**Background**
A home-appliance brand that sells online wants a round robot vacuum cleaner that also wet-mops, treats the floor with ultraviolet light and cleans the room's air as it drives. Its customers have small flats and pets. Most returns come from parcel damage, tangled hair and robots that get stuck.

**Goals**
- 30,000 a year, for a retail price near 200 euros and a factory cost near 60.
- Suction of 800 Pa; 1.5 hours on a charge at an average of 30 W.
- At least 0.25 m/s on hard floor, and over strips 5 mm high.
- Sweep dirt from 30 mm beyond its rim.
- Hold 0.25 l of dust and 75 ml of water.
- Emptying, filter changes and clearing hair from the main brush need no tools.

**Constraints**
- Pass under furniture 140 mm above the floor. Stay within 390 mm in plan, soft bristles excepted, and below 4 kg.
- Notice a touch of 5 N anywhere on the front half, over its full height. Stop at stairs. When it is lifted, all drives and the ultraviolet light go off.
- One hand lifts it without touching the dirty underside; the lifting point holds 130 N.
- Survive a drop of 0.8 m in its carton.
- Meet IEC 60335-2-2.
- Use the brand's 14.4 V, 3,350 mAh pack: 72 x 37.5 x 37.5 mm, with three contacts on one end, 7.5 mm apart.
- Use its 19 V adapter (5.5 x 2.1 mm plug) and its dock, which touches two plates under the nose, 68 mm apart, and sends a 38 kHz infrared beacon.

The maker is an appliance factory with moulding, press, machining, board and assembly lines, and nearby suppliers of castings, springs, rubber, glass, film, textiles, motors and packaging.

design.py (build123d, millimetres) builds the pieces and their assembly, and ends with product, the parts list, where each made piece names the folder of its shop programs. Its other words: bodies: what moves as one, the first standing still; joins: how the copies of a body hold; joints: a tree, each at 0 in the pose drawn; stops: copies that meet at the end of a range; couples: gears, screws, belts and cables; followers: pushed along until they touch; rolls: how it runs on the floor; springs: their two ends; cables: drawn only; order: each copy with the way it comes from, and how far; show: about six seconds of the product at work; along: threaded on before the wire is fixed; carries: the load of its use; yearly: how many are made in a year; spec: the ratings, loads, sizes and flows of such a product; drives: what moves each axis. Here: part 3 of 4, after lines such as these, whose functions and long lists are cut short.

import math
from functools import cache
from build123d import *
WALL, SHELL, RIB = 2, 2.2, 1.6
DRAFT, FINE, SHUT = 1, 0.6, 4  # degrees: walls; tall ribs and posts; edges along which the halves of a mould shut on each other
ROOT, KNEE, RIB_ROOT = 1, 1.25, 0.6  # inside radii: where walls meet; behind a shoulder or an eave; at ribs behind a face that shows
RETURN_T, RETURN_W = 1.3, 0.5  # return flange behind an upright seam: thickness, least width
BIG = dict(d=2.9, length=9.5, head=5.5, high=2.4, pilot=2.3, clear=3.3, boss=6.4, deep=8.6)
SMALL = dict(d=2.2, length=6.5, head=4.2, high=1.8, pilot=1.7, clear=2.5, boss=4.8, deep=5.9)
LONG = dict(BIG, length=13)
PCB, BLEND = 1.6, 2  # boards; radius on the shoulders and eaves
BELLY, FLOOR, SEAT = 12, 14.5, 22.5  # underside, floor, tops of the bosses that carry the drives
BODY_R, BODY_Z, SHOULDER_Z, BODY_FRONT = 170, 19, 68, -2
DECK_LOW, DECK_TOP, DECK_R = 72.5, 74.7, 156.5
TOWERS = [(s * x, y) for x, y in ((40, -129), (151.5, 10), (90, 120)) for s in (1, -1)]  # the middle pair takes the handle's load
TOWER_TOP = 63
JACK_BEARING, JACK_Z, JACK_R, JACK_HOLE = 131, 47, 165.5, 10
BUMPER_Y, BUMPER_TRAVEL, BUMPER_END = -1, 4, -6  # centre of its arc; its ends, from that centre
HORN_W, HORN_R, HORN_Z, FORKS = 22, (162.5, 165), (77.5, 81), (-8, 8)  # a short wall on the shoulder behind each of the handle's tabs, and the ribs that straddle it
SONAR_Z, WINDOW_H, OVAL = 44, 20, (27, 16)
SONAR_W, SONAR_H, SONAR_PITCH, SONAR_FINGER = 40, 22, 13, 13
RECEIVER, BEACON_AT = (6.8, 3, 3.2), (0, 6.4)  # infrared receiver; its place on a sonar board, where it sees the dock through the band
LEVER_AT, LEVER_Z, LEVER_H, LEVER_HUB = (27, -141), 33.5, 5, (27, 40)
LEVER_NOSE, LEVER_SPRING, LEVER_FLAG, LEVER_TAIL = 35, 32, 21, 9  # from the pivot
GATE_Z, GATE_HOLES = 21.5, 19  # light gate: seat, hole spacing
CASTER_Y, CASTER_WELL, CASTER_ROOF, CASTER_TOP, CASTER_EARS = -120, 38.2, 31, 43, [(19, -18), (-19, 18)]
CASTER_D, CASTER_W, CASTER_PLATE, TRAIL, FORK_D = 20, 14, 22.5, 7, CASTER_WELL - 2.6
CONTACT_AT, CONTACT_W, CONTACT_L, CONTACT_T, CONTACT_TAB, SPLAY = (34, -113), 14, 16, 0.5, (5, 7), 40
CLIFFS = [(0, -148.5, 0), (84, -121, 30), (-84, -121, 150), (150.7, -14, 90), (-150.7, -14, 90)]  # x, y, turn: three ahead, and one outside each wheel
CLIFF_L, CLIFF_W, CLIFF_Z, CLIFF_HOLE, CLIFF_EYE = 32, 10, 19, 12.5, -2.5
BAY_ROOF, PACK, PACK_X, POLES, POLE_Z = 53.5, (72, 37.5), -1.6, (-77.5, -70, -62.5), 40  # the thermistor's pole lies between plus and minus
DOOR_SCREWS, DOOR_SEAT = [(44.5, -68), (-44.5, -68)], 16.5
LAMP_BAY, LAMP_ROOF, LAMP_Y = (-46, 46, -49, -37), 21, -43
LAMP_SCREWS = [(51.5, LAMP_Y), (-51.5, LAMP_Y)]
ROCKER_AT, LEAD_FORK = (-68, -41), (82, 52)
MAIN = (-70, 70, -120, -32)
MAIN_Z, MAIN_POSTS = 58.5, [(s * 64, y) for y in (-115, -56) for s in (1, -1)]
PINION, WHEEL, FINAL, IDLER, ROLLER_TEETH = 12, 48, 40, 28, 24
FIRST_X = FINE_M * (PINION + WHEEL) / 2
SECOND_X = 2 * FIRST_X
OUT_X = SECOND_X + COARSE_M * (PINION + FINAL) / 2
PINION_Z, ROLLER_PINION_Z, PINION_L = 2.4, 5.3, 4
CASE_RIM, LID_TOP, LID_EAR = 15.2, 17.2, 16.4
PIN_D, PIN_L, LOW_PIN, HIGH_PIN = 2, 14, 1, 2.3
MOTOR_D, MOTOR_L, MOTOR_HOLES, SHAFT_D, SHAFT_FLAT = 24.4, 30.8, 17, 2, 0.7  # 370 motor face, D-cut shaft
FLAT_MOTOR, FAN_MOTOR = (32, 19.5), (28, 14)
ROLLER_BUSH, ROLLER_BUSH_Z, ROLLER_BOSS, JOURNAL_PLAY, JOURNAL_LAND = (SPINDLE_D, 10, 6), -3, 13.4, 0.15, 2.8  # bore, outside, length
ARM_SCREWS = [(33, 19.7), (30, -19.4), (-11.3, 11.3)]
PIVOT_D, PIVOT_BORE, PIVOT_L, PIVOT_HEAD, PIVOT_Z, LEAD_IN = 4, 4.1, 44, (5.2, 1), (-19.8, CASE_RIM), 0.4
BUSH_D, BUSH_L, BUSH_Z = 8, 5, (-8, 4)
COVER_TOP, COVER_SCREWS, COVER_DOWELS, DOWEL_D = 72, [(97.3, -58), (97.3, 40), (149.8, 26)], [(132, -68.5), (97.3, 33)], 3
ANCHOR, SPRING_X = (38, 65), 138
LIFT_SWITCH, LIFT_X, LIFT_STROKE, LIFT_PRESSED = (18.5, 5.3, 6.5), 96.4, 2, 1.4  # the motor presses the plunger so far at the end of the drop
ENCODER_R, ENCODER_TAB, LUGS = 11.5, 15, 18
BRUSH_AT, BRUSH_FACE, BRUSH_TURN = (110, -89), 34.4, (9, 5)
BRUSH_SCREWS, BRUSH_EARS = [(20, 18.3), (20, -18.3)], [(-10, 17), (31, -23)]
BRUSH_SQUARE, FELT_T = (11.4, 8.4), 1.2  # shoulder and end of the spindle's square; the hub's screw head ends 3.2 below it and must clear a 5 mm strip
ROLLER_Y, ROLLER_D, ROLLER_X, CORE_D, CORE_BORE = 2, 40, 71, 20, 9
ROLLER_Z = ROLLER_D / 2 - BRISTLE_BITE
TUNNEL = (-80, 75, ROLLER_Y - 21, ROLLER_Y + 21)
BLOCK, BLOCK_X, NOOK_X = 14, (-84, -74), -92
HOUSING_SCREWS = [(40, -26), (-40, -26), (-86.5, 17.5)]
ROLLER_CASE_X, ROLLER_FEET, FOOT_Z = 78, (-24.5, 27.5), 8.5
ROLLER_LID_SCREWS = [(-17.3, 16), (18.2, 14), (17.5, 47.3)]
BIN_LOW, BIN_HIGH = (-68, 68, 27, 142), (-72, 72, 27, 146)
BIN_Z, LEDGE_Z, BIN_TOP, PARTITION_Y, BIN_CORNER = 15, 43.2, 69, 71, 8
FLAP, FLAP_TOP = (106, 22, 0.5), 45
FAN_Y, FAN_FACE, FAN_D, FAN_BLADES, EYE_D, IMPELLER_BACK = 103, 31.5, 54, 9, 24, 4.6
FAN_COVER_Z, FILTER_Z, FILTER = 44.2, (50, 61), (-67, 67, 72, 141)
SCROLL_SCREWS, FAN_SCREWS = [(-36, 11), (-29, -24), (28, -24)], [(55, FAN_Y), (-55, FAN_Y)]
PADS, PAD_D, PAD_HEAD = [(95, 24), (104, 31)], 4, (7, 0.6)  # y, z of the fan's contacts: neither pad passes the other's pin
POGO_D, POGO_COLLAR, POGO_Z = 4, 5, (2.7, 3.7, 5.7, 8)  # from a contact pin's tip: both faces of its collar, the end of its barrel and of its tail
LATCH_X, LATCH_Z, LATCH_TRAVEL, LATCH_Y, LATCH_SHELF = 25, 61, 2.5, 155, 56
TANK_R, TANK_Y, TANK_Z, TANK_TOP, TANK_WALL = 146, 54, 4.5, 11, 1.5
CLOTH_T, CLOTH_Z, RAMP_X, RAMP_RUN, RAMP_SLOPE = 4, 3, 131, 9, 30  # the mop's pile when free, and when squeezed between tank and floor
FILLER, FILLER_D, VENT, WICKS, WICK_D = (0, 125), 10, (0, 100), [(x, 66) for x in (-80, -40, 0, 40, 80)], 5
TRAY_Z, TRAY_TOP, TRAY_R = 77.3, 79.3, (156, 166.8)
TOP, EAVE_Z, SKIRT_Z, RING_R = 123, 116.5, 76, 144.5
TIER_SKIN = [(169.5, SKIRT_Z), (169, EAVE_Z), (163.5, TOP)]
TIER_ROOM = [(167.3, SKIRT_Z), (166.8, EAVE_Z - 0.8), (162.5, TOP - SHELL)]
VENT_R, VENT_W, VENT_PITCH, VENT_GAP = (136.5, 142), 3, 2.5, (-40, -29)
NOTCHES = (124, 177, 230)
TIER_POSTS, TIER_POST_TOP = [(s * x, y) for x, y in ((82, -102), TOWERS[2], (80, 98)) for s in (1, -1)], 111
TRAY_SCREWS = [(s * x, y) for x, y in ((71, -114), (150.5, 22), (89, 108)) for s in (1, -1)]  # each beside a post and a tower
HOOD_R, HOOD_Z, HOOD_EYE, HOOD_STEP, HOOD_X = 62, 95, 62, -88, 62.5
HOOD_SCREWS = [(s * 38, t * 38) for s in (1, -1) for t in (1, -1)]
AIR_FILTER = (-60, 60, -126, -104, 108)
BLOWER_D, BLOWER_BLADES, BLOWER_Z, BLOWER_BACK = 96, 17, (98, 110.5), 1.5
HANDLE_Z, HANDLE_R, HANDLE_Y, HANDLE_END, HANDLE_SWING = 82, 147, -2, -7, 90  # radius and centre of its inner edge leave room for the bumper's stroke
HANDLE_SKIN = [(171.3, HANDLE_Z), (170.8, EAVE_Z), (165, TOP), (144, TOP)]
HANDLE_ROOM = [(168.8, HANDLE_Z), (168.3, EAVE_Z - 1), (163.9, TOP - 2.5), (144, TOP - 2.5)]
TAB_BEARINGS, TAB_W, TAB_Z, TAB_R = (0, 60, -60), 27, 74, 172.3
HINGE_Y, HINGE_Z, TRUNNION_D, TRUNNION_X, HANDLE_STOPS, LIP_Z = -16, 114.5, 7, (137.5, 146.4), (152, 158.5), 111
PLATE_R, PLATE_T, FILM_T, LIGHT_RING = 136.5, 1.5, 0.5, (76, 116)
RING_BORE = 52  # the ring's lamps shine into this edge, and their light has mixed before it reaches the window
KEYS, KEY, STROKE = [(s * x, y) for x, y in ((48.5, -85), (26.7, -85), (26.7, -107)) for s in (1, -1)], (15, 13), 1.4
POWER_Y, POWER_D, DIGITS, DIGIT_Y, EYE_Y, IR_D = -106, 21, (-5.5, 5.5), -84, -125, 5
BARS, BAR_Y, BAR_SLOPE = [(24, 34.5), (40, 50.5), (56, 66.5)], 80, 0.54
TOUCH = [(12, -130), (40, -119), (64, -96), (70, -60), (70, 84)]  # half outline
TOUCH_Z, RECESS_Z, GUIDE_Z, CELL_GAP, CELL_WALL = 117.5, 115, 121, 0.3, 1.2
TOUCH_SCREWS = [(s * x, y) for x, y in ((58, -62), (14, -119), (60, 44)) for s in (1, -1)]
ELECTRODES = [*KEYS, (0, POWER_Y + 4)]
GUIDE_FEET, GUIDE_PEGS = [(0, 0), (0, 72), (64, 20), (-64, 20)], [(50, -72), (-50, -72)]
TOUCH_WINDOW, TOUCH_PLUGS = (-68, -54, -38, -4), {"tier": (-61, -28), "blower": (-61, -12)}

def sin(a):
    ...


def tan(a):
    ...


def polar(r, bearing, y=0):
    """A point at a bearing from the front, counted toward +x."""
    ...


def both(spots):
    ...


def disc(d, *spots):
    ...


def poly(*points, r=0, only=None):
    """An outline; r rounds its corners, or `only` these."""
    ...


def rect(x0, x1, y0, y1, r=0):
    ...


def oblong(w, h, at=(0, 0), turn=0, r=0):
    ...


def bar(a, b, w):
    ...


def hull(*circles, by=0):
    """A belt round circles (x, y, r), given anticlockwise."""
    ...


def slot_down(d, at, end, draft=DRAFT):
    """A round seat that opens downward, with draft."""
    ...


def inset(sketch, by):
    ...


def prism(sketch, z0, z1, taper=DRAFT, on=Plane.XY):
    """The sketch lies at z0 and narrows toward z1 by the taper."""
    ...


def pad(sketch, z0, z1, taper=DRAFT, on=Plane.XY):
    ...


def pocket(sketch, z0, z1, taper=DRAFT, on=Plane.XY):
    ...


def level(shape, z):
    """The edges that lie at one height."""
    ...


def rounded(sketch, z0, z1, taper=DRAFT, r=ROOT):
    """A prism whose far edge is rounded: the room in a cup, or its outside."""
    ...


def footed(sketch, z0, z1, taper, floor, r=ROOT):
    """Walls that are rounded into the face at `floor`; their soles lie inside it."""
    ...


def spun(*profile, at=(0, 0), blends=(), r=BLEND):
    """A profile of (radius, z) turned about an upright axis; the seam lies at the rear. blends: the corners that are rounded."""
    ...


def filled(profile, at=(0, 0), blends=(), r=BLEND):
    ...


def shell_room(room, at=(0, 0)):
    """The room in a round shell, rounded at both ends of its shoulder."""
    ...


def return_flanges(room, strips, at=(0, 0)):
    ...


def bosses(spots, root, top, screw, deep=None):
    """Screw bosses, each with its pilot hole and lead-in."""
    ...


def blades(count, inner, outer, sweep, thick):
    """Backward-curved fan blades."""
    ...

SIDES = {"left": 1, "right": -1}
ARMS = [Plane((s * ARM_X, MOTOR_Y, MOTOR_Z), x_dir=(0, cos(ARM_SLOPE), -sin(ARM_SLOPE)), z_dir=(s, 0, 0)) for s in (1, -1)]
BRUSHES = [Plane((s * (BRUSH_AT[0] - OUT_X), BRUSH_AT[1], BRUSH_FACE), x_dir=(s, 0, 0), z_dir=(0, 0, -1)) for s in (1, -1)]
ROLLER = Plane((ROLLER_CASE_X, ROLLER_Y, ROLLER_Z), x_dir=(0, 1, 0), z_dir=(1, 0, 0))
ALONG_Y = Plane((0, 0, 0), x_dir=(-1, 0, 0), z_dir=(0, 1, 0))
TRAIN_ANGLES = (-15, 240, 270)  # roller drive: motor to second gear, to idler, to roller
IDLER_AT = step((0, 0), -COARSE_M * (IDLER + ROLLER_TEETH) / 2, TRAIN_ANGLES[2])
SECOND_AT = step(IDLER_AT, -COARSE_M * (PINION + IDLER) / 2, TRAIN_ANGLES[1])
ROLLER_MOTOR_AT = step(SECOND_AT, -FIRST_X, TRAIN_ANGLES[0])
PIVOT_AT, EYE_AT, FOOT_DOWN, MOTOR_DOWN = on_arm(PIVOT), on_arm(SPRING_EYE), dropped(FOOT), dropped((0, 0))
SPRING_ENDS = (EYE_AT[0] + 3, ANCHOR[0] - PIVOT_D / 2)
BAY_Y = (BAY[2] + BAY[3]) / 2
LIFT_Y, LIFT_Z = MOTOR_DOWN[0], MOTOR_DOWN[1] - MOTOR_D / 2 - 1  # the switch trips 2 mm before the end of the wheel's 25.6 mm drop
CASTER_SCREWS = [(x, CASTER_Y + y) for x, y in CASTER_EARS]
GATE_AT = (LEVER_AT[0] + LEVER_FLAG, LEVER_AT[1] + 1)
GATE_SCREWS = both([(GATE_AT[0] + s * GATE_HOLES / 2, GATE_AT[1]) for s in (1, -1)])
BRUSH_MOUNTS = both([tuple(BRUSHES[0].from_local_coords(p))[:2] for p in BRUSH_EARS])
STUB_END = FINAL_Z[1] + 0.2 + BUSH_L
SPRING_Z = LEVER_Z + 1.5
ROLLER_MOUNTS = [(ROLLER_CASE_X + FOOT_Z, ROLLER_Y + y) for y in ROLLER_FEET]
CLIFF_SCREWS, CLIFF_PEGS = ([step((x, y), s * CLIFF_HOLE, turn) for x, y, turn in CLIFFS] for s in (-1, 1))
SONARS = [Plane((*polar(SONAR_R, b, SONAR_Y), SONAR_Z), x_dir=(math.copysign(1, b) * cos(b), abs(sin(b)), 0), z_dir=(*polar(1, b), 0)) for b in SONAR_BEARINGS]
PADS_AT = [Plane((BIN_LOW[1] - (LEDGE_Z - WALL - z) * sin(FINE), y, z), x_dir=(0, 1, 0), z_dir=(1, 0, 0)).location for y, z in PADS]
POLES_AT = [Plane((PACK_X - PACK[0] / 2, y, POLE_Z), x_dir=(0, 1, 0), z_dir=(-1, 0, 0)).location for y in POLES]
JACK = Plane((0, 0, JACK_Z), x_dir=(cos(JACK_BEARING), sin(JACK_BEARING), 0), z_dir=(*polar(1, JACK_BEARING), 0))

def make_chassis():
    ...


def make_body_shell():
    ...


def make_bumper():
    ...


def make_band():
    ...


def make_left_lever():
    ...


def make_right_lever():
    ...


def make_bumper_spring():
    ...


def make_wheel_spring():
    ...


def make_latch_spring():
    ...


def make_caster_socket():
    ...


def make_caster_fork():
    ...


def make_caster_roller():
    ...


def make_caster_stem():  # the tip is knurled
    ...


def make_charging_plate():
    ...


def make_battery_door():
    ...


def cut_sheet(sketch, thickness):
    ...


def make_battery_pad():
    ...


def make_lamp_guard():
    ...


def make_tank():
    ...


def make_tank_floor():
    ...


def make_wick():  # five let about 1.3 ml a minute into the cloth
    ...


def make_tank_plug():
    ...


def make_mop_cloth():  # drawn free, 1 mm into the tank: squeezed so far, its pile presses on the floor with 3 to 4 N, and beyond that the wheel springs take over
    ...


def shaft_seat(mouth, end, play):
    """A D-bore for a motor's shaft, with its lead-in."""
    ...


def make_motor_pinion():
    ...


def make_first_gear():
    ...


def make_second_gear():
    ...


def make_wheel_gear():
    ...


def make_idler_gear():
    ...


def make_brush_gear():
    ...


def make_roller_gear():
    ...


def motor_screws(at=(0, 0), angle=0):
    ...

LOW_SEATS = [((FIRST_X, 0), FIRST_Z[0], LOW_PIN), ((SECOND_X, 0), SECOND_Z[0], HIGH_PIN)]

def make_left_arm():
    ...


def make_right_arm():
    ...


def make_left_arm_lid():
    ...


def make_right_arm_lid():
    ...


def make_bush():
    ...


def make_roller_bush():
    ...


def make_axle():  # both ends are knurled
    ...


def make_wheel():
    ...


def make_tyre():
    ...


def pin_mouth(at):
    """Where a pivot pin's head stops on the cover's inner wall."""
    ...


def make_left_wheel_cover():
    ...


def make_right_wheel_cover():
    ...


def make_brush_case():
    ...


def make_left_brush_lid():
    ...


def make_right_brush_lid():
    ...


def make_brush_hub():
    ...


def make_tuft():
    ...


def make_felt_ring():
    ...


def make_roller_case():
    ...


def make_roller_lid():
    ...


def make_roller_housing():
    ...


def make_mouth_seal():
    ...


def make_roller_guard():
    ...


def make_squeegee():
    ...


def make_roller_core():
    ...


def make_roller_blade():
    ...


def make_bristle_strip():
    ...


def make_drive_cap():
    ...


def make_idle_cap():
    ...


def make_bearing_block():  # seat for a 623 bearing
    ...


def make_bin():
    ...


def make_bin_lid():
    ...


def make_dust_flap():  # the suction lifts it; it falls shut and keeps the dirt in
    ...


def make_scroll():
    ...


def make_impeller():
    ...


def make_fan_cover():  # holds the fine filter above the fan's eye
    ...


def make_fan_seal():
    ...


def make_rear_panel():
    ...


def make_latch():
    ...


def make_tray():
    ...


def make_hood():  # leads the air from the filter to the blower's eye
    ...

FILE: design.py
@cache
def make_blower_wheel():
    low, top = BLOWER_Z
    with BuildPart() as wheel:
        add(filled([(2.8, low + 2), (3.2, top - BLOWER_BACK), (BLOWER_D / 2, top - BLOWER_BACK), (BLOWER_D / 2, top)]))
        pad(blades(BLOWER_BLADES, HOOD_EYE / 2 - 2, BLOWER_D / 2 - 1.6, 24, BLOWER_BACK), top - 1, low, FINE)
        fillet([e for e in level(wheel, top - BLOWER_BACK) if e.length < BLOWER_D], BLOWER_BACK / 2)
        shaft_seat(low + 2, top, 0.04)
    return wheel.part


def touch_outline(by=0):
    outline = poly(*TOUCH, *[(-x, y) for x, y in TOUCH[::-1]])
    return inset(outline, -by) if by else outline


def touch_recess(by):
    with BuildSketch() as recess:
        add(touch_outline(0.6 + by))
        fillet(recess.vertices(), 1.3 + by)
    return recess.sketch


def tier_skin():
    rear = filled(TIER_SKIN, blends=TIER_SKIN[1:]) & prism(rect(-200, 200, BODY_FRONT, 200), SKIRT_Z, TOP + 1, FINE)[0]
    skin = (rear + filled([(RING_R + 0.5, TRAY_TOP), (RING_R, TOP)])).solid()
    return skin.fillet(SHELL / 2, [e for e in skin.edges() if e.length > 40 and math.dist((abs(e.center().X), e.center().Y), (RING_R, BODY_FRONT)) < 1])


def handle_stops(by=0):
    return [rect(s * (x - by), s * (x + 2.8 + by), HINGE_Y + 5 - by, BODY_FRONT + 1.5) for x in HANDLE_STOPS for s in (1, -1)]


def tier_openings():
    """Room for the tray, stepped slots in which the handle's trunnions follow the bumper, the air inlet in front of the filter, and the notches in the skirt."""
    seat = slot_down(TRUNNION_D + 0.3, (HINGE_Y, HINGE_Z), SKIRT_Z, SHUT)
    slot = seat + Pos(BUMPER_TRAVEL, 0) * seat + rect(HINGE_Y, HINGE_Y + BUMPER_TRAVEL, SKIRT_Z, HINGE_Z + TRUNNION_D / 2 + 0.15)
    front, shoulder = HINGE_Y - 8.5, HINGE_Z - 4
    slot += poly((front - (shoulder - SKIRT_Z) * tan(SHUT), SKIRT_Z), (HINGE_Y, SKIRT_Z), (HINGE_Y, shoulder), (front, shoulder))
    reach = prism(rect(-RING_R, RING_R, -40, 0), TOP, SKIRT_Z, -SHUT)[0]
    slots = [prism(slot, s * 138, s * 150, 0, Plane.YZ)[0] & reach for s in (1, -1)]
    inlet = prism(rect(-HOOD_X + 1.8, HOOD_X - 1.8, -162, -120), AIR_FILTER[4] + 0.5, SKIRT_Z, -SHUT)
    notches = prism([oblong(5, 8, polar(BODY_R - 2, b), b) for b in NOTCHES], SKIRT_Z, SKIRT_Z + 3, 10)
    return prism(disc(2 * TRAY_R[0] + 0.6), TRAY_TOP, SKIRT_Z, -SHUT) + slots + inlet + notches


@cache
def make_upper_shell():
    roof, root = TOP - SHELL, SHELL / 2
    rear = (filled(TIER_ROOM, blends=TIER_ROOM[1:]) & prism(rect(-200, 200, BODY_FRONT + SHELL, 200), SKIRT_Z, TOP, FINE)[0]).solid()
    rear = rear.fillet(root, [e for e in rear.faces().sort_by(Axis.Y)[0].edges() if e.center().Z > SKIRT_Z + 1])
    room = rear + rounded(disc(2 * (RING_R - SHELL + 0.5)), SKIRT_Z, roof, FINE, root)[0]
    bearings = [k * VENT_PITCH for k in range(round(-180 / VENT_PITCH), round(180 / VENT_PITCH))]
    with BuildPart() as shell:
        add(tier_skin())
        add(room, mode=Mode.SUBTRACT)
        # Ribs on which the raised handle stops; their curved heels keep its trunnions at the front of their slots
        tail = HANDLE_END - HINGE_Y
        swing = disc(2 * math.hypot(tail, TOP - HINGE_Z) + 0.6, (HINGE_Y, HINGE_Z)) & rect(-40, 0, HINGE_Z - tail, TOP)
        add([rib.cut(*prism(swing, -BODY_R, BODY_R, 0, Plane.YZ)) for rib in prism(handle_stops(), TRAY_TOP, HINGE_Z - 0.5, FINE)])
        # Recess for the touch board
        add([cup.fillet(ROOT + WALL, level(cup, RECESS_Z - WALL)) for cup in footed(touch_recess(WALL), TOP - 1, RECESS_Z - WALL, DRAFT, roof, root)])
        add(rounded(touch_recess(0), TOP, RECESS_Z), mode=Mode.SUBTRACT)
        pad(disc(SMALL["boss"], *TOUCH_SCREWS), RECESS_Z - WALL, TOUCH_Z - SMALL["deep"] - 0.7, 0)
        bosses(TOUCH_SCREWS, RECESS_Z, TOUCH_Z, SMALL, 5.5)
        pocket(rect(*TOUCH_WINDOW, 2), RECESS_Z - WALL, RECESS_Z, 0)
        # The front and the middle bosses are ribbed to the walls that carry the trunnions
        front, middle = TIER_POSTS[0], TIER_POSTS[2]
        ends = [(front, [v * (RING_R - 1) / math.hypot(*front) for v in front]), (middle, (middle[0], BODY_FRONT + 1.5))]
        pad([bar((s * a[0], a[1]), (s * b[0], b[1]), 1.4) for a, b in ends for s in (1, -1)], TOP - 1, TIER_POST_TOP + 0.5, FINE)
        bosses(TIER_POSTS, TOP - 1, TIER_POST_TOP, BIG)
        add(tier_openings(), mode=Mode.SUBTRACT)
        # Ring of vents
        pocket([Rot(0, 0, b) * rect(-VENT_W / 2, VENT_W / 2, -VENT_R[1], -VENT_R[0]) for b in bearings if not VENT_GAP[0] < b < VENT_GAP[1]], TOP, roof - root, 0)
    return shell.part


def handle_tabs():
    return [Pos(0, BUMPER_Y) * Rot(0, 0, b) for b in TAB_BEARINGS]


def tab_sides(inner, end):
    return prism([at * rect(-TAB_W / 2, TAB_W / 2, -200, inner) for at in handle_tabs()], HANDLE_Z, end, SHUT if end < HANDLE_Z else DRAFT)


def handle_ends(by=0):
    return prism(rect(-200, 200, HANDLE_END - by, 200), TOP, TAB_Z, FINE)


def over_trunnion(s, into_lug):
    return prism(rect(s * (TRUNNION_X[0] - 1), s * (TRUNNION_X[1] + into_lug), HINGE_Y - TRUNNION_D / 2, HINGE_Y + TRUNNION_D / 2), HINGE_Z, TOP, -SHUT)[0]


@cache
def make_handle():
    centre, edge = (0, BUMPER_Y), lambda by, bearing: polar(HANDLE_R + by, bearing, HANDLE_Y)
    inside = filled([(HANDLE_ROOM[0][0] + 1, TAB_Z), *[(r + 1, z + 0.5) for r, z in HANDLE_ROOM[1:]]], centre)
    facet = spun((TAB_R, TAB_Z), (HANDLE_SKIN[1][0] - 0.1, EAVE_Z - 2), (HANDLE_ROOM[1][0] + 1, EAVE_Z - 2), (HANDLE_ROOM[0][0] + 0.05, HANDLE_Z), (HANDLE_ROOM[0][0] + 0.3, TAB_Z), at=centre)
    with BuildPart() as handle:
        add(spun(*HANDLE_SKIN, (HANDLE_SKIN[-1][0], HANDLE_Z), at=centre, blends=HANDLE_SKIN[1:3]))
        add(shell_room(HANDLE_ROOM, centre), mode=Mode.SUBTRACT)
        add(return_flanges(HANDLE_ROOM, handle_ends(RETURN_T), centre))
        # Three tabs reach down to the bumper's shoulder; two forked ribs behind each straddle a horn
        add([facet & p for end in (TAB_Z, TOP) for p in tab_sides(-150, end)])
        finger, heel, (knee, top) = HORN_R[0] - 0.8, HORN_R[1] + 0.1, HORN_Z
        notch = [(finger, knee), (finger + 0.1, top + 0.6), (heel - 0.07, top + 0.6), (heel + 0.03, knee - 1.5), (heel + 1.2, TAB_Z)]
        fork = spun((finger - 2, knee), *notch, (TAB_R, TAB_Z), (TAB_R, TOP), (finger - 2.8, TOP), at=centre) & inside
        add([fork & p for p in prism([at * oblong(1.2, 24, (x, -finger)) for at in handle_tabs() for x in FORKS], TAB_Z, TOP, -FINE)])
        fillet([e for e in handle.edges(Select.NEW) if e.center().Z > HANDLE_Z + 1], RIB_ROOT)
        # A lip along the inner edge makes the bow a channel
        pocket(disc(2 * HANDLE_R, (0, HANDLE_Y)), EAVE_Z, TOP + 1, 0)
        roof = HANDLE_ROOM[-1][1]
        root = (HANDLE_R + 2.3, roof)
        add(spun((HANDLE_R, roof + 0.5), (HANDLE_R, roof), (HANDLE_R + 0.15, LIP_Z), (HANDLE_R + 2.15, LIP_Z), root, (HANDLE_R + 4, roof), (HANDLE_R + 4, roof + 0.5), at=(0, HANDLE_Y), blends=[root], r=(TOP - roof) / 2))
        add(handle_ends() + prism(rect(-HANDLE_STOPS[0], HANDLE_STOPS[0], HANDLE_END, 200), roof, LIP_Z, -FINE), mode=Mode.SUBTRACT)
        # Webs; two ribs with feet that rest on the tray; lugs and trunnions
        webs = [web for s in (1, -1) for web in (rect(s * (HANDLE_R + 1), s * 175, HINGE_Y - 1, HINGE_Y + 1), bar(edge(1, s * 30), edge(4, s * 30), 2))]
        ribs = prism([bar(edge(3, b), edge(28, b), 2) for b in (-30, 30)], TOP, HANDLE_Z + 2, FINE)
        add([inside & p for p in (Part() + prism(webs, TOP, LIP_Z, FINE) + ribs).solids()])
        fillet(handle.edges(Select.NEW), RIB_ROOT)
        pad([bar(edge(3.5, b), edge(7, b), 1.1) for b in (-30, 30)], HANDLE_Z + 2, TRAY_TOP, FINE)
        lug = hull((HINGE_Y, HINGE_Z, 5), (HINGE_Y + 4, TOP - 3, 2), (HINGE_Y - 12, TOP - 3, 2))
        for s in (1, -1):
            add(prism(lug, s * 140, s * 160, 0, Plane.YZ)[0] & prism(rect(s * TRUNNION_X[1], s * (TRUNNION_X[1] + 3.6), -50, 0), TOP, HANDLE_Z, FINE)[0])
            add(prism(oblong(2, 2 * TRUNNION_D, (s * (TRUNNION_X[1] + 0.85), HINGE_Y)), HINGE_Z, TOP - 1, FINE)[0] & over_trunnion(s, 2))
            pad(disc(TRUNNION_D, (HINGE_Y, HINGE_Z)), s * TRUNNION_X[0], s * (TRUNNION_X[1] + 1), 0, Plane.YZ)
    return handle.part


def segments():
    """(x, y, upright) of the display's 14 segments."""
    return [(x + dx, DIGIT_Y + dy, bool(dx)) for x in DIGITS for dx, dy in ((0, -7), (0, 0), (0, 7), (-3.4, -3.5), (3.4, -3.5), (-3.4, 3.5), (3.4, 3.5))]


def segment_windows():
    return [oblong(STROKE, 4.6, (x, y)) if upright else oblong(3.2, STROKE, (x, y)) for x, y, upright in segments()]


def bar_foot(x):
    return BAR_Y - 1.5 - BAR_SLOPE * (x - BARS[0][0])


def lights():
    """The windows that light up: keys, digits and bars."""
    shapes = [oblong(*KEY, at, r=2) - oblong(KEY[0] - 2 * STROKE, KEY[1] - 2 * STROKE, at) - oblong(1.8, 20, at) for at in KEYS]
    shapes += [disc(POWER_D, (0, POWER_Y)) - disc(POWER_D - 2 * STROKE, (0, POWER_Y)) - oblong(7, 20, (0, POWER_Y - 10)), oblong(STROKE + 0.4, 10, (0, POWER_Y - 6))]
    return shapes + segment_windows() + [poly((s * a, BAR_Y), (s * b, BAR_Y), (s * b, bar_foot(b)), (s * a, bar_foot(a))) for a, b in BARS for s in (1, -1)]


def lamp_cells(by):
    """The room of each key's and each bar's lamp."""
    keys = [oblong(KEY[0] + 2 * by, KEY[1] + 2 * by, at, r=1 + by) for at in KEYS] + [disc(POWER_D + 2 * by, (0, POWER_Y))]
    return keys + [rect(s * (a - by), s * (b + by), bar_foot(b) - by, BAR_Y + by, 0.5 + by) for a, b in BARS for s in (1, -1)]


@cache
def make_light_guide():  # opaque white; each key, bar and segment has a cell of its own from its lamp up to the diffuser
    (inner, outer), board, top = LIGHT_RING, TOUCH_Z + PCB, TOP - FILM_T
    with BuildPart() as guide:
        pad(touch_outline(0.2), GUIDE_Z, top, 0)
        pad([*lamp_cells(CELL_GAP + CELL_WALL), oblong(2 * DIGITS[1] + 11, 17.8, (0, DIGIT_Y), r=1), disc(4, *GUIDE_FEET, *GUIDE_PEGS)], GUIDE_Z, board, 0)
        pocket(lamp_cells(CELL_GAP) + segment_windows(), GUIDE_Z, board, -DRAFT)
        pocket([*lamp_cells(CELL_GAP), *segment_windows(), disc(outer + 1) - disc(inner - 1), oblong(RECEIVER[0] + 1.2, RECEIVER[1] + 2.4, (0, EYE_Y), r=1)], GUIDE_Z, top, 0)
        # Spokes across the ring; bridges that carry a post on each key's electrode; pegs that locate it on the board
        bridges = [oblong(RIB, KEY[1] + 2, at) for at in KEYS] + [oblong(POWER_D + 1, RIB, ELECTRODES[-1])]
        pad([*bridges, *[oblong(outer + 4, RIB, turn=turn) for turn in (45, 135)]], GUIDE_Z, top, 0)
        for end in (board, top):
            pad(disc(6, *ELECTRODES), GUIDE_Z, end, 0)
        add([filled([(1, board), (1, TOUCH_Z + 0.4), (0.6, TOUCH_Z)], at) for at in GUIDE_PEGS])
    return guide.part


def make_light_ring():  # edge-lit sheet with a frosted back
    return cut_sheet(disc(LIGHT_RING[1] + 1) - disc(RING_BORE), PLATE_T)


def make_diffuser():  # milky film
    return cut_sheet(touch_outline(0.2) - disc(IR_D + 1, (0, EYE_Y)), FILM_T)


def make_light_mask():
    return cut_sheet(disc(2 * PLATE_R) - [disc(LIGHT_RING[1]), disc(IR_D, (0, EYE_Y)), *lights()], FILM_T)


def make_centre_disc():  # the mask inside the light ring
    return cut_sheet(disc(LIGHT_RING[0]), FILM_T)


def make_top_plate():
    return cut_sheet(disc(2 * PLATE_R), PLATE_T)


# ================================================================ Circuit boards
def make_main_board():
    return cut_sheet(rect(*MAIN, 3) - disc(3.2, *MAIN_POSTS), PCB)


def make_touch_board():
    return cut_sheet(touch_outline() - disc(2.7, *TOUCH_SCREWS) - disc(2.2, *GUIDE_PEGS), PCB)


def make_sonar_board():
    return cut_sheet(oblong(SONAR_W, SONAR_H), PCB)


def make_cliff_board():
    return cut_sheet(oblong(CLIFF_L, CLIFF_W) - disc(2.7, (-CLIFF_HOLE, 0)) - disc(2.2, (CLIFF_HOLE, 0)), PCB)


def make_encoder_board():
    return cut_sheet(disc(2 * ENCODER_R) + rect(-8.5, 8.5, 0, ENCODER_TAB, 1.5) - disc(4) - disc(1.8, (LUGS / 2, 0), (-LUGS / 2, 0)), PCB)


# ================================================================ Bought parts
def pan_screw(d, length, head, high, point):
    with BuildPart() as screw:
        add(filled([(d / 2 - point * 0.5, -length), (d / 2, -length + point), (d / 2, 0), (head / 2, 0), (head / 2, high * 0.55), (head / 3, high)]))
        pocket([oblong(head * 0.5, head * 0.12, turn=t) for t in (0, 90)], high, high * 0.45, 0)
    return screw.part


def tapping_screw(size):
    return pan_screw(size["d"], size["length"], size["head"], size["high"], 0.8 * size["d"])

def dowel(d, length):  # a knurl is drawn plain
    with BuildPart() as pin:
        add(filled([(d * 0.4, 0), (d / 2, d * 0.1), (d / 2, length - d * 0.1), (d * 0.4, length)]))
    return pin.part


def make_pivot_pin():  # its knurl, under the head, is drawn plain
    r, (head, high) = PIVOT_D / 2, PIVOT_HEAD
    with BuildPart() as pin:
        add(filled([(head / 2, -high), (head / 2, 0), (r, 0), (r, PIVOT_L - 1), (r - 0.6, PIVOT_L)]))
    return pin.part


def ring(outer, bore, length):
    return cut_sheet(disc(outer) - disc(bore), length)


def motor_can(d, length, lugs=None, back_holes=False):
    """The fixed part of a motor: face at z = 0, two M2.5 holes, and room for the rotor."""
    with BuildPart() as can:
        add(filled([(4, -length - 1), (4, -length), (d / 2 - 0.6, -length), (d / 2, -length + 0.6), (d / 2, -0.6), (d / 2 - 0.6, 0), (3.2, 0), (3.2, 1.5)][0 if lugs else 2:]))
        pocket(disc(d - 4), -4.8, -length + 4.8, 0)
        pocket(disc(SHAFT_D + 0.04), 2, -length - 2, 0)
        pocket(disc(2.5, *motor_screws()), *((-length, -length + 4) if back_holes else (0, -4)), 0)
        if lugs:
            pad(disc(1.6, *lugs[0]), -length, -length - lugs[1], 0)
    return can.part


def motor_rotor(d, length, front, rear, flat):
    """The flat runs from `flat` to the tip; what is pressed on stops at its end."""
    with BuildPart() as rotor:
        pad(disc(d - 5), -4.9, -length + 4.9, 0)
        add(filled([(SHAFT_D / 2 - 0.2, -length - rear), (SHAFT_D / 2, -length - rear + 0.2), (SHAFT_D / 2, front - 0.2), (SHAFT_D / 2 - 0.2, front)]))
        pocket(rect(SHAFT_FLAT, 2, -2, 2), flat + 0.2, front, 0)
    return rotor.part


def make_battery():  # its three contact pads lie flush in the -x end
    length, side = PACK
    with BuildPart() as pack:
        pad(oblong(side, side, r=9.3), -length / 2, length / 2, 0, Plane.YZ)
        chamfer(pack.edges().filter_by(Axis.X, reverse=True), 1)
    return pack.part


def make_transducer():  # 40 kHz, 10 mm can
    with BuildPart() as can:
        add(filled([(4.95, 0), (4.95, 6.7), (4.55, 7.1), (4, 7.1), (4, 6.6)]))
    return can.part


def make_cliff_sensor():  # TCRT5000
    with BuildPart() as sensor:
        pad(oblong(10.2, 5.8), 0, -5.5, 0)
        pad(disc(3, (-2.75, 0), (2.75, 0)), -5.5, -7, 0)
    return sensor.part


def make_light_gate():  # TCST2103
    with BuildPart() as gate:
        pad(oblong(24.5, 6.3, r=2) - disc(3.3, (GATE_HOLES / 2, 0), (-GATE_HOLES / 2, 0)), 0, 3.1, 0)
        pad([oblong(4.4, 6.3, (s * 3.75, 0)) for s in (1, -1)], 3.1, 10.8, 0)
    return gate.part


def make_lift_switch():
    length, width, high = LIFT_SWITCH
    with BuildPart() as switch:
        pad(oblong(width, length), 0, high, 0)
        pad([oblong(1, 0.5, (0, y)) for y in (-5, 0, 5)], high, high + 3, 0)
        pocket(oblong(3.04, 1.44), 0, 1, 0)
        pocket(oblong(3.8, 2.2), 1, 2 + LIFT_STROKE, 0)
    return switch.part


def make_lift_plunger():
    with BuildPart() as plunger:
        pad(oblong(3, 1.4), -1 - LIFT_PRESSED, 1, 0)
        pad(oblong(3.7, 2.1), 1, 2, 0)
    return plunger.part


def make_rocker():
    with BuildPart() as rocker:
        pad(oblong(21, 15), 0, 2, 0)
        pad(oblong(19, 12.7), 0, -11, 0)
        pad([oblong(0.8, 4.8, (x, 0)) for x in (-3.5, 3.5)], -11, -17.1, 0)
        pad(poly((-8.3, 2), (8.3, 2), (8.3, 5), (0, 3.1), (-8.3, 3)), -5, 5, 0, Plane.XZ)
    return rocker.part


def make_jack():  # takes a 5.5 x 2.1 plug
    with BuildPart() as jack:
        add(spun((0, -13), (3.25, -13), (3.25, -8), (4, -8), (4, 0), (5, 0), (5, 2), (2.85, 2), (2.85, -7), (1, -7), (1, 1), (0, 1)))
    return jack.part


def make_jack_nut():
    with BuildPart() as nut:
        with BuildSketch():
            RegularPolygon(6.5, 6, major_radius=False, rotation=30)
            Circle(4, mode=Mode.SUBTRACT)
        extrude(amount=4)
    return nut.part


def make_lamp():
    with BuildPart() as lamp:
        pad(disc(5), -40, 40, 0, Plane.YZ)
        for s in (1, -1):
            pad(oblong(11.6, LAMP_ROOF - BELLY - 1, r=1), s * 37, s * 44, 0, Plane.YZ)
    return lamp.part


def make_inverter():
    return cut_sheet(oblong(44, 12, r=1), 9)


def make_contact_pad():
    with BuildPart() as contact:
        r, t = PAD_HEAD[0] / 2, PAD_HEAD[1]
        add(filled([(0.8, -4), (0.8, -2.8), (PAD_D / 2 - 0.3, -2.8), (PAD_D / 2, -2.3), (PAD_D / 2, -t), (r, -t), (r, -0.3), (r - 0.3, 0)]))
    return contact.part


def make_contact_pin():  # drawn pressed in by 0.9
    r, collar, (front, back, end, tail) = POGO_D / 2, POGO_COLLAR / 2, POGO_Z
    with BuildPart() as contact:
        add(filled([(0.7, 0), (1.25, 0.4), (r, 0.4), (r, front), (collar, front), (collar, back), (r, back), (r, end), (0.8, end), (0.8, tail)]))
    return contact.part


def pleated(length, depth, width, pitch, corner=0):
    """A pleated filter in its frame; the air passes along z."""
    count = int((length - 6) / pitch)
    start = -count * pitch / 2
    grooves = [poly((start + (k + side / 2 + 0.08) * pitch, side * depth), (start + (k + side / 2 + 0.92) * pitch, side * depth), (start + (k + side / 2 + 0.5) * pitch, depth - 1 if not side else 1)) for side in (0, 1) for k in range(count - side)]
    with BuildPart() as pack:
        pad(oblong(length, width, r=corner), 0, depth, 0)
        pocket(grooves, -width / 2 + 3, width / 2 - 3, 0, Plane.XZ)
    return pack.part


def make_dust_filter():  # its 2 mm foam edge is drawn free; the pocket squeezes it by 0.6
    return pleated(FILTER[1] - FILTER[0] + 1.6, FILTER_Z[1] - FILTER_Z[0], FILTER[3] - FILTER[2] + 1.6, 8, 3.8)


def make_air_filter():  # foam edge as above; the tab reaches out under the handle
    high = AIR_FILTER[4] - TRAY_TOP + 1.2
    with BuildPart() as cartridge:
        add(pleated(2 * AIR_FILTER[1] + 1.8, AIR_FILTER[3] - AIR_FILTER[2], high, 8))
        pad(rect(-10, 10, high / 2 - 3, high / 2 - 2.2), 0, -28, 0)
    return cartridge.part


def make_ir_receiver():  # TSOP75338, with its two lenses
    length, width, high = RECEIVER
    with BuildPart() as receiver:
        pad(oblong(length, width), 0, high - 1, 0)
        add([filled([(1.3, high - 1), (1.1, high - 0.4), (0.5, high)], (x, 0)) for x in (-1.6, 1.6)])
    return receiver.part


# ================================================================ Where the copies stand
FLIP = Rot(180, 0, 0)
ARM_AT, BRUSH_CASE_AT, ROLLER_AT = [p.location for p in ARMS], [p.location for p in BRUSHES], ROLLER.location
CASES = ARM_AT + BRUSH_CASE_AT
TURNS = (0, 0, BRUSH_TURN[0], BRUSH_TURN[1])  # of the last gear in each of these cases
RATIOS = (-FINAL / PINION, -WHEEL / PINION, -WHEEL / PINION)  # last gear to second, to first, to motor


def meshed(tooth, line, driver, follower):
    """Where the follower has a gap, if its driver has a tooth at the angle `tooth`."""
    return line + 180 - (tooth - line) * driver / follower


IDLER_TURN = meshed(TRAIN_ANGLES[0], TRAIN_ANGLES[1], PINION, IDLER)
ROLLER_TURN = (meshed(IDLER_TURN + 180 / IDLER, TRAIN_ANGLES[2], IDLER, ROLLER_TEETH) - 180 / ROLLER_TEETH) % (360 / ROLLER_TEETH) + 30
ROLLER_AXIS = ROLLER_AT * Pos(0, 0, -ROLLER_CASE_X) * Rot(0, 0, ROLLER_TURN)
ROLLER_MOTOR = ROLLER_AT * Pos(*ROLLER_MOTOR_AT) * Rot(0, 0, TRAIN_ANGLES[0])
FAN_AT, BLOWER_MOTOR = Pos(0, FAN_Y, FAN_FACE), Pos(0, 0, TRAY_TOP + FAN_MOTOR[1])
HUBS = [Pos(s * BRUSH_AT[0], BRUSH_AT[1]) * Rot(0, 0, -turn) for s, turn in zip((1, -1), BRUSH_TURN)]
ENCODERS = [Plane(p.from_local_coords((0, 0, -MOTOR_L - 1)), x_dir=p.x_dir * -s, z_dir=-p.z_dir).location for p, s in zip(ARMS, (1, -1))]
CLIFF_AT = [Pos(x, y, CLIFF_Z) * Rot(0, 0, turn) for x, y, turn in CLIFFS]
LIFT_AT = [Pos(s * LIFT_X, LIFT_Y, LIFT_Z) * FLIP for s in (1, -1)]
FLAP_AT = Pos(0, BIN_LOW[2] + WALL - 0.4 + (BIN_TOP - FLAP_TOP) * sin(FINE), FLAP_TOP) * Rot(FINE, 0, 0) * ALONG_Y.location
FAR_AXLE = (0, CASTER_Y + TRAIL, CASTER_D / 2)


def down(spots, z):
    return [Pos(*at, z) for at in spots]


def up(spots, z):
    return [Pos(*at, z) * FLIP for at in spots]


def handed(spots, s):
    return [(x, s * y) for x, y in spots]


SCREWS = {
    "Case screw": {
        "gates": down(GATE_SCREWS, GATE_Z + 3.1), "levers": down(both([LEVER_AT]), LEVER_HUB[1] + 0.8), "housing": down(HOUSING_SCREWS, SEAT + WALL),
        "roller case": down(ROLLER_MOUNTS, SEAT + WALL), "covers": down(both(COVER_SCREWS), SEAT + WALL), "main": down(MAIN_POSTS, MAIN_Z + PCB),
        "shell": up(TOWERS, TOWER_TOP - WALL), "door": up(DOOR_SCREWS, DOOR_SEAT - WALL), "hood": down(HOOD_SCREWS, HOOD_Z + WALL),
        "tier": up(TIER_POSTS, TIER_POST_TOP - WALL), "fan": down(FAN_SCREWS, FAN_COVER_Z + WALL)},
    "Long screw": {"tray": up(TRAY_SCREWS, DECK_LOW)},
    "Small screw": {
        **{f"{side} arm": [at * p for p in down(handed(ARM_SCREWS, s), LID_EAR)] for at, (side, s) in zip(ARM_AT, SIDES.items())},
        **{f"{side} brush lid": [at * p for p in down(BRUSH_SCREWS, LID_EAR)] for at, side in zip(BRUSH_CASE_AT, SIDES)},
        **{f"{side} hub": [at * Pos(0, 0, BRUSH_SQUARE[1] - 1.4) * FLIP] for at, side in zip(HUBS, SIDES)},
        "roller lid": [ROLLER_AT * p for p in down(ROLLER_LID_SCREWS, LID_EAR)], "brush cases": down(BRUSH_MOUNTS, BRUSH_FACE - CASE_RIM),
        "cliffs": down(CLIFF_SCREWS, CLIFF_Z + PCB), "lamp": up(LAMP_SCREWS, BELLY - WALL), "caster": up(CASTER_SCREWS, BELLY - WALL), "touch": down(TOUCH_SCREWS, TOUCH_Z + PCB),
        "scroll": down([(x, FAN_Y + y) for x, y in SCROLL_SCREWS], FAN_COVER_Z + WALL)},
    "Motor screw": {
        **{name: [at * p for p in down(motor_screws(), WALL)] for name, at in zip(("left motor", "right motor", "left brush motor", "right brush motor", "roller motor", "fan motor"), (*CASES, ROLLER_MOTOR, FAN_AT))},
        "blower motor": up(motor_screws(), TRAY_Z)}}


def screw_places(kind):
    return [at for places in SCREWS[kind].values() for at in places]


def screws(use):
    """The names of the screws of one use."""
    for kind, uses in SCREWS.items():
        owners = [name for name, places in uses.items() for _ in places]
        if use in uses:
            return [f"{kind}-{k + 1}" for k, name in enumerate(owners) if name == use]


def copies(name, *numbers):
    return [f"{name}-{k}" for k in numbers]


if __name__ == "__main__":
    can_370, rotor_370 = motor_can(MOTOR_D, MOTOR_L, ([(LUGS / 2, 0), (-LUGS / 2, 0)], 3.4)), motor_rotor(MOTOR_D, MOTOR_L, 10, 7, PINION_Z)
    flat_can, flat_rotor = motor_can(*FLAT_MOTOR, ([(13, 3), (13, -3)], 2)), motor_rotor(*FLAT_MOTOR, 8, -1, PINION_Z)
    case_screw, small_screw, long_screw, motor_screw = tapping_screw(BIG), tapping_screw(SMALL), tapping_screw(LONG), pan_screw(2.5, 5, 5, 2.1, 0.4)
    gear_pin, pivot_pin, transducer, receiver, bush = dowel(PIN_D, PIN_L), make_pivot_pin(), make_transducer(), make_ir_receiver(), make_bush()
    across = Plane.YZ.location
    assembly = Compound(children=[
        Pos(0, 0, 0) * make_chassis(),  # Chassis-1
        Pos(0, 0, 0) * make_body_shell(),  # Body shell-1
        Pos(0, BUMPER_Y, 0) * make_bumper(),  # Bumper-1
        Pos(0, BUMPER_Y, SONAR_Z) * make_band(),  # Perforated band-1
        Pos(*LEVER_AT) * make_left_lever(),  # Left bumper lever-1
        Pos(-LEVER_AT[0], LEVER_AT[1]) * make_right_lever(),  # Right bumper lever-1
        *[Pos(s * (LEVER_AT[0] + LEVER_SPRING), LEVER_AT[1] + 1.5, SPRING_Z) * ALONG_Y.location * make_bumper_spring() for s in (1, -1)],  # Bumper spring
        *[at * ring(7, 3.2, 0.5) for at in down(both([LEVER_AT]), LEVER_HUB[1] + 0.3)],  # Washer
        *[at * make_light_gate() for at in down(both([GATE_AT]), GATE_Z)],  # Light gate
        # Wheel modules
        Pos(0, 0, 0) * make_left_wheel_cover(),  # Left wheel cover-1
        Pos(0, 0, 0) * make_right_wheel_cover(),  # Right wheel cover-1
        ARM_AT[0] * make_left_arm(),  # Left wheel arm-1
        ARM_AT[1] * make_right_arm(),  # Right wheel arm-1
        ARM_AT[0] * make_left_arm_lid(),  # Left arm lid-1
        ARM_AT[1] * make_right_arm_lid(),  # Right arm lid-1
        *[at * can_370 for at in ARM_AT],  # Wheel motor stator
        *[at * rotor_370 for at in ARM_AT],  # Wheel motor rotor
        *[at * make_encoder_board() for at in ENCODERS],  # Encoder board
        *[at * Pos(0, 0, 4) * ring(12, SHAFT_D - 0.04, 2) for at in ENCODERS],  # Encoder magnet
        *[at * Pos(OUT_X, 0, z) * bush for at in ARM_AT for z in BUSH_Z],  # Axle bush
        ROLLER_AT * Pos(0, 0, STUB_END - BUSH_L) * bush,  # Axle bush-5
        *[at * Pos(OUT_X, 0) * make_axle() for at in ARM_AT],  # Wheel axle
        *[at * Pos(OUT_X, 0) * make_wheel_gear() for at in ARM_AT],  # Wheel gear
        *[at * Pos(OUT_X, 0) * make_wheel() for at in ARM_AT],  # Wheel
        *[at * Pos(OUT_X, 0) * make_tyre() for at in ARM_AT],  # Tyre
        *[Plane((s * pin_mouth(at), *at), z_dir=(s, 0, 0)).location * pivot_pin for at in (PIVOT_AT, ANCHOR) for s in (1, -1)],  # Pivot pin
        *[Pos(s * SPRING_X, SPRING_ENDS[0], ANCHOR[1]) * ALONG_Y.location * make_wheel_spring() for s in (1, -1)],  # Wheel spring
        *[at * make_lift_switch() for at in LIFT_AT],  # Lift switch
        *[at * make_lift_plunger() for at in LIFT_AT],  # Lift switch plunger
        # Gears of both wheels and both side brushes, then of the roller
        *[at * Pos(0, 0, PINION_Z) * Rot(0, 0, turn * math.prod(RATIOS)) * make_motor_pinion() for at, turn in zip(CASES, TURNS)],  # Motor pinion
        ROLLER_MOTOR * Pos(0, 0, ROLLER_PINION_Z) * make_motor_pinion(),  # Roller pinion-1
        *[at * Pos(FIRST_X, 0) * Rot(0, 0, turn * math.prod(RATIOS[:2])) * make_first_gear() for at, turn in zip(CASES, TURNS)],  # First gear
        *[at * Pos(SECOND_X, 0) * Rot(0, 0, turn * RATIOS[0]) * make_second_gear() for at, turn in zip(CASES, TURNS)],  # Second gear
        ROLLER_MOTOR * Pos(FIRST_X, 0) * make_second_gear(),  # Second gear-5
        *[at * Pos(*spot, foot) * gear_pin for at in CASES for spot, _, foot in LOW_SEATS],  # Gear pin
        *[ROLLER_AT * Pos(*spot, HIGH_PIN) * gear_pin for spot in (SECOND_AT, IDLER_AT)],  # Gear pin
        # Side brushes
        *[at * make_brush_case() for at in BRUSH_CASE_AT],  # Brush gear case
        BRUSH_CASE_AT[0] * make_left_brush_lid(),  # Left brush lid-1
        BRUSH_CASE_AT[1] * make_right_brush_lid(),  # Right brush lid-1
        *[at * flat_can for at in BRUSH_CASE_AT],  # Brush motor stator
        *[at * Rot(0, 0, turn * math.prod(RATIOS)) * flat_rotor for at, turn in zip(BRUSH_CASE_AT, BRUSH_TURN)],  # Brush motor rotor
        *[at * Pos(OUT_X, 0) * Rot(0, 0, turn) * make_brush_gear() for at, turn in zip(BRUSH_CASE_AT, BRUSH_TURN)],  # Brush gear
        *[at * Pos(0, 0, BELLY - FELT_T) * make_felt_ring() for at in HUBS],  # Felt ring
        ROLLER_AT * Pos(0, 0, ROLLER_BUSH_Z - FELT_T) * make_felt_ring(),  # Felt ring-3
        *[at * make_brush_hub() for at in HUBS],  # Side brush hub
        *[at * Rot(0, 0, 90 * k) * make_tuft() for at in HUBS for k in range(4)],  # Bristle tuft
        # Roller unit
        Pos(0, 0, 0) * make_roller_housing(),  # Roller housing-1
        Pos(0, TUNNEL[3] + WALL, FLOOR) * Rot(FINE, 0, 0) * Pos(0, 0, -FLOOR) * ALONG_Y.location * make_mouth_seal(),  # Mouth seal-1
        ROLLER_AT * make_roller_case(),  # Roller gear case-1
        ROLLER_AT * make_roller_lid(),  # Roller gear lid-1
        ROLLER_AT * Pos(0, 0, ROLLER_BUSH_Z) * make_roller_bush(),  # Roller bush-1
        ROLLER_MOTOR * can_370,  # Roller motor stator-1
        ROLLER_MOTOR * motor_rotor(MOTOR_D, MOTOR_L, 10, -1, ROLLER_PINION_Z),  # Roller motor rotor-1
        ROLLER_AT * Pos(*IDLER_AT) * Rot(0, 0, IDLER_TURN) * make_idler_gear(),  # Idler gear-1
        ROLLER_AT * Rot(0, 0, ROLLER_TURN) * make_roller_gear(),  # Roller gear-1
        ROLLER_AXIS * make_roller_core(),  # Roller core-1
        *[ROLLER_AXIS * Rot(0, 0, turn) * make_roller_blade() for turn in (0, 180)],  # Roller blade
        *[ROLLER_AXIS * Rot(0, 0, turn) * make_bristle_strip() for turn in (90, 270)],  # Bristle strip
        ROLLER_AXIS * Pos(0, 0, ROLLER_X) * make_drive_cap(),  # Roller drive cap-1
        ROLLER_AXIS * Pos(0, 0, -ROLLER_X) * FLIP * make_idle_cap(),  # Roller idle cap-1
        ROLLER_AXIS * Pos(0, 0, BLOCK_X[1] - 4) * dowel(3, 14),  # Roller pin-1
        ROLLER_AXIS * Pos(0, 0, BLOCK_X[1] - 4) * ring(5.2, 3, 4),  # Bearing inner ring-1
        ROLLER_AXIS * Pos(0, 0, BLOCK_X[1] - 4) * ring(10, 5.7, 4),  # Bearing outer ring-1
        Pos(BLOCK_X[1], ROLLER_Y, ROLLER_Z) * across * FLIP * make_bearing_block(),  # Bearing block-1
        Pos(0, 0, 0) * make_roller_guard(),  # Roller guard-1
        across * make_squeegee(),  # Squeegee-1
        # Underside
        Pos(0, CASTER_Y) * make_caster_socket(),  # Caster socket-1
        Pos(0, CASTER_Y) * make_caster_fork(),  # Caster fork-1
        Pos(*FAR_AXLE) * across * make_caster_roller(),  # Caster roller-1
        Pos(*FAR_AXLE) * across * Pos(0, 0, -10) * dowel(3, 20),  # Caster pin-1
        Pos(0, CASTER_Y) * make_caster_stem(),  # Caster stem-1
        *[at * make_charging_plate() for at in down(both([CONTACT_AT]), BELLY - CONTACT_T)],  # Charging plate
        Pos(PACK_X, BAY_Y, BAY_ROOF - PACK[1] / 2) * make_battery(),  # Battery-1
        Pos(0, 0, 0) * make_battery_door(),  # Battery door-1
        Pos(0, BAY_Y, BELLY + WALL) * make_battery_pad(),  # Battery pad-1
        Pos(0, LAMP_Y, (LAMP_ROOF + BELLY + 1) / 2) * make_lamp(),  # UV lamp-1
        Pos(0, LAMP_Y) * make_lamp_guard(),  # Lamp guard-1
        Pos(0, LAMP_Y, LAMP_ROOF + WALL) * make_inverter(),  # Lamp inverter-1
        Pos(*ROCKER_AT, BELLY) * Rot(0, 0, 90) * FLIP * make_rocker(),  # Main switch-1
        JACK.location * Pos(0, 0, JACK_R - 0.3) * make_jack(),  # Charging socket-1
        JACK.location * Pos(0, 0, JACK_R - 6.1) * make_jack_nut(),  # Socket nut-1
        Pos(0, 0, 0) * make_tank(),  # Water tank-1
        Pos(0, 0, 0) * make_tank_floor(),  # Tank floor-1
        Pos(*FILLER, TANK_TOP) * make_tank_plug(),  # Tank plug-1
        *[at * make_wick() for at in down(WICKS, CLOTH_Z)],  # Wick
        Pos(0, 0, 0) * make_mop_cloth(),  # Mop cloth-1
        # Boards and sensors
        Pos(0, 0, MAIN_Z) * make_main_board(),  # Main board-1
        *[on.location * make_sonar_board() for on in SONARS],  # Sonar board
        *[on.location * Pos(s * SONAR_PITCH / 2, 0, PCB) * transducer for on in SONARS for s in (1, -1)],  # Ultrasonic transducer
        *[on.location * Pos(*BEACON_AT, PCB) * receiver for on in SONARS],  # Infrared receiver
        *[at * make_cliff_board() for at in CLIFF_AT],  # Cliff board
        *[at * Pos(CLIFF_EYE, 0) * make_cliff_sensor() for at in CLIFF_AT],  # Cliff sensor
        # Drawer
        Pos(0, 0, 0) * make_bin(),  # Dust bin-1
        Pos(0, 0, 0) * make_bin_lid(),  # Bin lid-1
        FLAP_AT * make_dust_flap(),  # Dust flap-1
        Pos(0, 0, 0) * make_rear_panel(),  # Rear panel-1
        Pos(0, 0, 0) * make_latch(),  # Drawer latch-1
        Pos(0, LATCH_Y, LATCH_SHELF) * make_latch_spring(),  # Latch spring-1
        Pos(0, 0, LEDGE_Z) * make_fan_seal(),  # Fan seal-1
        Pos(0, 0, 0) * make_fan_cover(),  # Fan cover-1
        FAN_AT * make_scroll(),  # Fan scroll-1
        FAN_AT * motor_can(*FAN_MOTOR),  # Suction motor stator-1
        FAN_AT * motor_rotor(*FAN_MOTOR, 9.5, -1, WALL + 0.6),  # Suction motor rotor-1
        FAN_AT * make_impeller(),  # Suction impeller-1
        Pos(0, (FILTER[2] + FILTER[3]) / 2, FILTER_Z[0]) * make_dust_filter(),  # Dust filter-1
        *[at * make_contact_pad() for at in PADS_AT],  # Fan contact pad
        *[at * make_contact_pin() for at in PADS_AT + POLES_AT],  # Contact pin
        # Upper tier
        Pos(0, 0, 0) * make_tray(),  # Purifier tray-1
        BLOWER_MOTOR * motor_can(*FAN_MOTOR, back_holes=True),  # Purifier motor stator-1
        BLOWER_MOTOR * motor_rotor(*FAN_MOTOR, 17, -1, BLOWER_Z[0] + 2 - BLOWER_MOTOR.position.Z),  # Purifier motor rotor-1
        Pos(0, 0, 0) * make_hood(),  # Purifier hood-1
        Pos(0, 0, 0) * make_blower_wheel(),  # Purifier impeller-1
        Pos(0, AIR_FILTER[2], (TRAY_TOP + AIR_FILTER[4]) / 2) * ALONG_Y.location * make_air_filter(),  # Air filter-1
        Pos(0, 0, 0) * make_upper_shell(),  # Upper shell-1
        Pos(0, 0, 0) * make_handle(),  # Handle-1
        Pos(0, 0, TOUCH_Z) * make_touch_board(),  # Touch board-1
        Pos(0, EYE_Y, TOUCH_Z + PCB) * receiver,  # Infrared receiver-6
        Pos(0, 0, TOUCH_Z + PCB) * make_light_ring(),  # Light ring-1
        Pos(0, 0, 0) * make_light_guide(),  # Light guide-1
        Pos(0, 0, TOP - FILM_T) * make_diffuser(),  # Diffuser-1
        Pos(0, 0, TOP) * make_light_mask(),  # Light mask-1
        Pos(0, 0, TOP + FILM_T) * make_top_plate(),  # Top plate-1
        Pos(0, 0, TOP) * make_centre_disc(),  # Centre disc-1
        *[at * case_screw for at in screw_places("Case screw")],  # Case screw
        *[at * long_screw for at in screw_places("Long screw")],  # Long screw
        *[at * small_screw for at in screw_places("Small screw")],  # Small screw
        *[at * motor_screw for at in screw_places("Motor screw")],  # Motor screw
    ])


# ================================================================ The product
WHITE, BLACK, NATURAL, GREY, GOLD = "#f1eff1 plastic", "#1d1d1f plastic", "#eeeadf plastic", "#45464a plastic", "#a38d6d plastic"
ACETAL, SPRING_WIRE, BOARD = "acetal (POM)", ("spring steel", "steel"), ("FR4", "green plastic")
MADE = {
    "Chassis": ("ABS", BLACK), "Body shell": ("ABS", WHITE), "Bumper": ("ABS", WHITE), "Perforated band": ("steel DC01", "#d3d6e2 paint"),
    "Left bumper lever": (ACETAL, BLACK), "Right bumper lever": (ACETAL, BLACK), "Bumper spring": SPRING_WIRE,
    "Left wheel cover": ("ABS", BLACK), "Right wheel cover": ("ABS", BLACK), "Left wheel arm": ("PC-ABS", GREY), "Right wheel arm": ("PC-ABS", GREY),
    "Left arm lid": ("PC-ABS", GREY), "Right arm lid": ("PC-ABS", GREY), "Encoder board": BOARD, "Axle bush": ("sintered bronze", "bronze"),
    "Wheel axle": ("cold-heading steel C10C", "nickel"), "Wheel gear": ("PA6", NATURAL), "Wheel": ("ABS", BLACK), "Tyre": ("TPE", "#77787a rubber"), "Wheel spring": SPRING_WIRE,
    "Motor pinion": (ACETAL, NATURAL), "Roller pinion": ("PA6", NATURAL), "Roller bush": ("sintered bronze", "bronze"), "First gear": ("PA6", NATURAL), "Second gear": (ACETAL, NATURAL),
    "Brush gear case": ("PC-ABS", GREY), "Left brush lid": ("PC-ABS", GREY), "Right brush lid": ("PC-ABS", GREY), "Brush gear": ("PA6", NATURAL),
    "Felt ring": ("felt", "grey felt"), "Side brush hub": ("TPU", "#3a3a3c plastic"),
    "Roller housing": ("ABS", BLACK), "Mouth seal": ("foam", "black foam"), "Roller gear case": ("PC-ABS", GREY), "Roller gear lid": ("PC-ABS", GREY),
    "Idler gear": ("PA6", NATURAL), "Roller gear": (ACETAL, NATURAL), "Roller core": ("ABS", GREY), "Roller blade": ("TPE", "#d9772b rubber"),
    "Roller drive cap": (ACETAL, NATURAL), "Roller idle cap": (ACETAL, NATURAL), "Bearing block": (ACETAL, NATURAL), "Roller guard": ("ABS", GREY),
    "Squeegee": ("rubber EPDM", "black rubber"), "Dust flap": ("rubber EPDM", "black rubber"), "Wick": ("felt", "white felt"),
    "Caster socket": ("ABS", BLACK), "Caster fork": (ACETAL, BLACK), "Caster roller": ("PA6", NATURAL), "Caster stem": ("cold-heading steel C10C", "zinc steel"), "Charging plate": ("brass C260", "nickel"),
    "Battery door": ("ABS", BLACK), "Battery pad": ("foam", "black foam"), "Lamp guard": ("ABS", BLACK),
    "Water tank": ("ABS", "#7fa6c9 plastic"), "Tank floor": ("ABS", "#7fa6c9 plastic"), "Tank plug": ("silicone", "grey rubber"), "Mop cloth": ("fabric", "#8fbde6 fabric"),
    "Main board": BOARD, "Sonar board": BOARD, "Cliff board": BOARD, "Touch board": ("FR4", "white plastic"),
    "Dust bin": ("ABS", "clear"), "Bin lid": ("ABS", "clear"), "Rear panel": ("ABS", WHITE), "Drawer latch": ("ABS", WHITE), "Latch spring": SPRING_WIRE,
    "Fan seal": ("foam", "black foam"), "Fan cover": ("ABS", GREY), "Fan scroll": ("ABS", BLACK), "Suction impeller": ("PA6-GF30", BLACK),
    "Purifier tray": ("ABS", GREY), "Purifier hood": ("ABS", BLACK), "Purifier impeller": ("PBT-GF30", BLACK), "Upper shell": ("ABS", WHITE), "Handle": ("PC-ABS", WHITE),
    "Light ring": ("acrylic", "#cfd6e6 plastic"), "Light guide": ("ABS", WHITE), "Diffuser": ("PET", "#cfd6e6 plastic"), "Light mask": ("PET", GOLD), "Centre disc": ("PET", GOLD), "Top plate": ("acrylic", "clear")}


def bought(name, finish, grams, material="ABS", **more):
    return {"bought": name, "finish": finish, "material": material, "grams": grams, **more}


def motor(piece, name, stator, rotor, face=0, way=-1):
    holes = [{"male": False, "d": 2.5, "pitch": 0.45, "from": [*at, face], "to": [*at, face + 4 * way]} for at in motor_screws()]
    return {f"{piece} stator": bought(name, "zinc steel", stator, "steel", threads=holes), f"{piece} rotor": bought(name, "steel", rotor, "steel")}


MICRO_SWITCH = "long-stroke micro switch 18.5 x 5.3 x 6.5, 2 mm stroke, trips at 0.7, 30 V 0.1 A"
PIECES = {
    **{name: {"folder": name.lower().replace(" ", "_"), "material": material, "finish": finish} for name, (material, finish) in MADE.items()},
    **motor("Wheel motor", "brushed DC motor 370, 12 V 1.5 W, 4300 rpm, 2.7 mNm, two shaft ends", 32, 19),
    **motor("Brush motor", "brushed DC motor 500, 12 V 1 W, 8000 rpm, 1 mNm", 30, 15),
    **motor("Roller motor", "brushed DC motor 370, 14.4 V 6 W, 8800 rpm, 6.5 mNm", 33, 20),
    **motor("Suction motor", "brushless fan motor with driver, 14.4 V 12 W, 14000 rpm, 8 mNm", 24, 14),
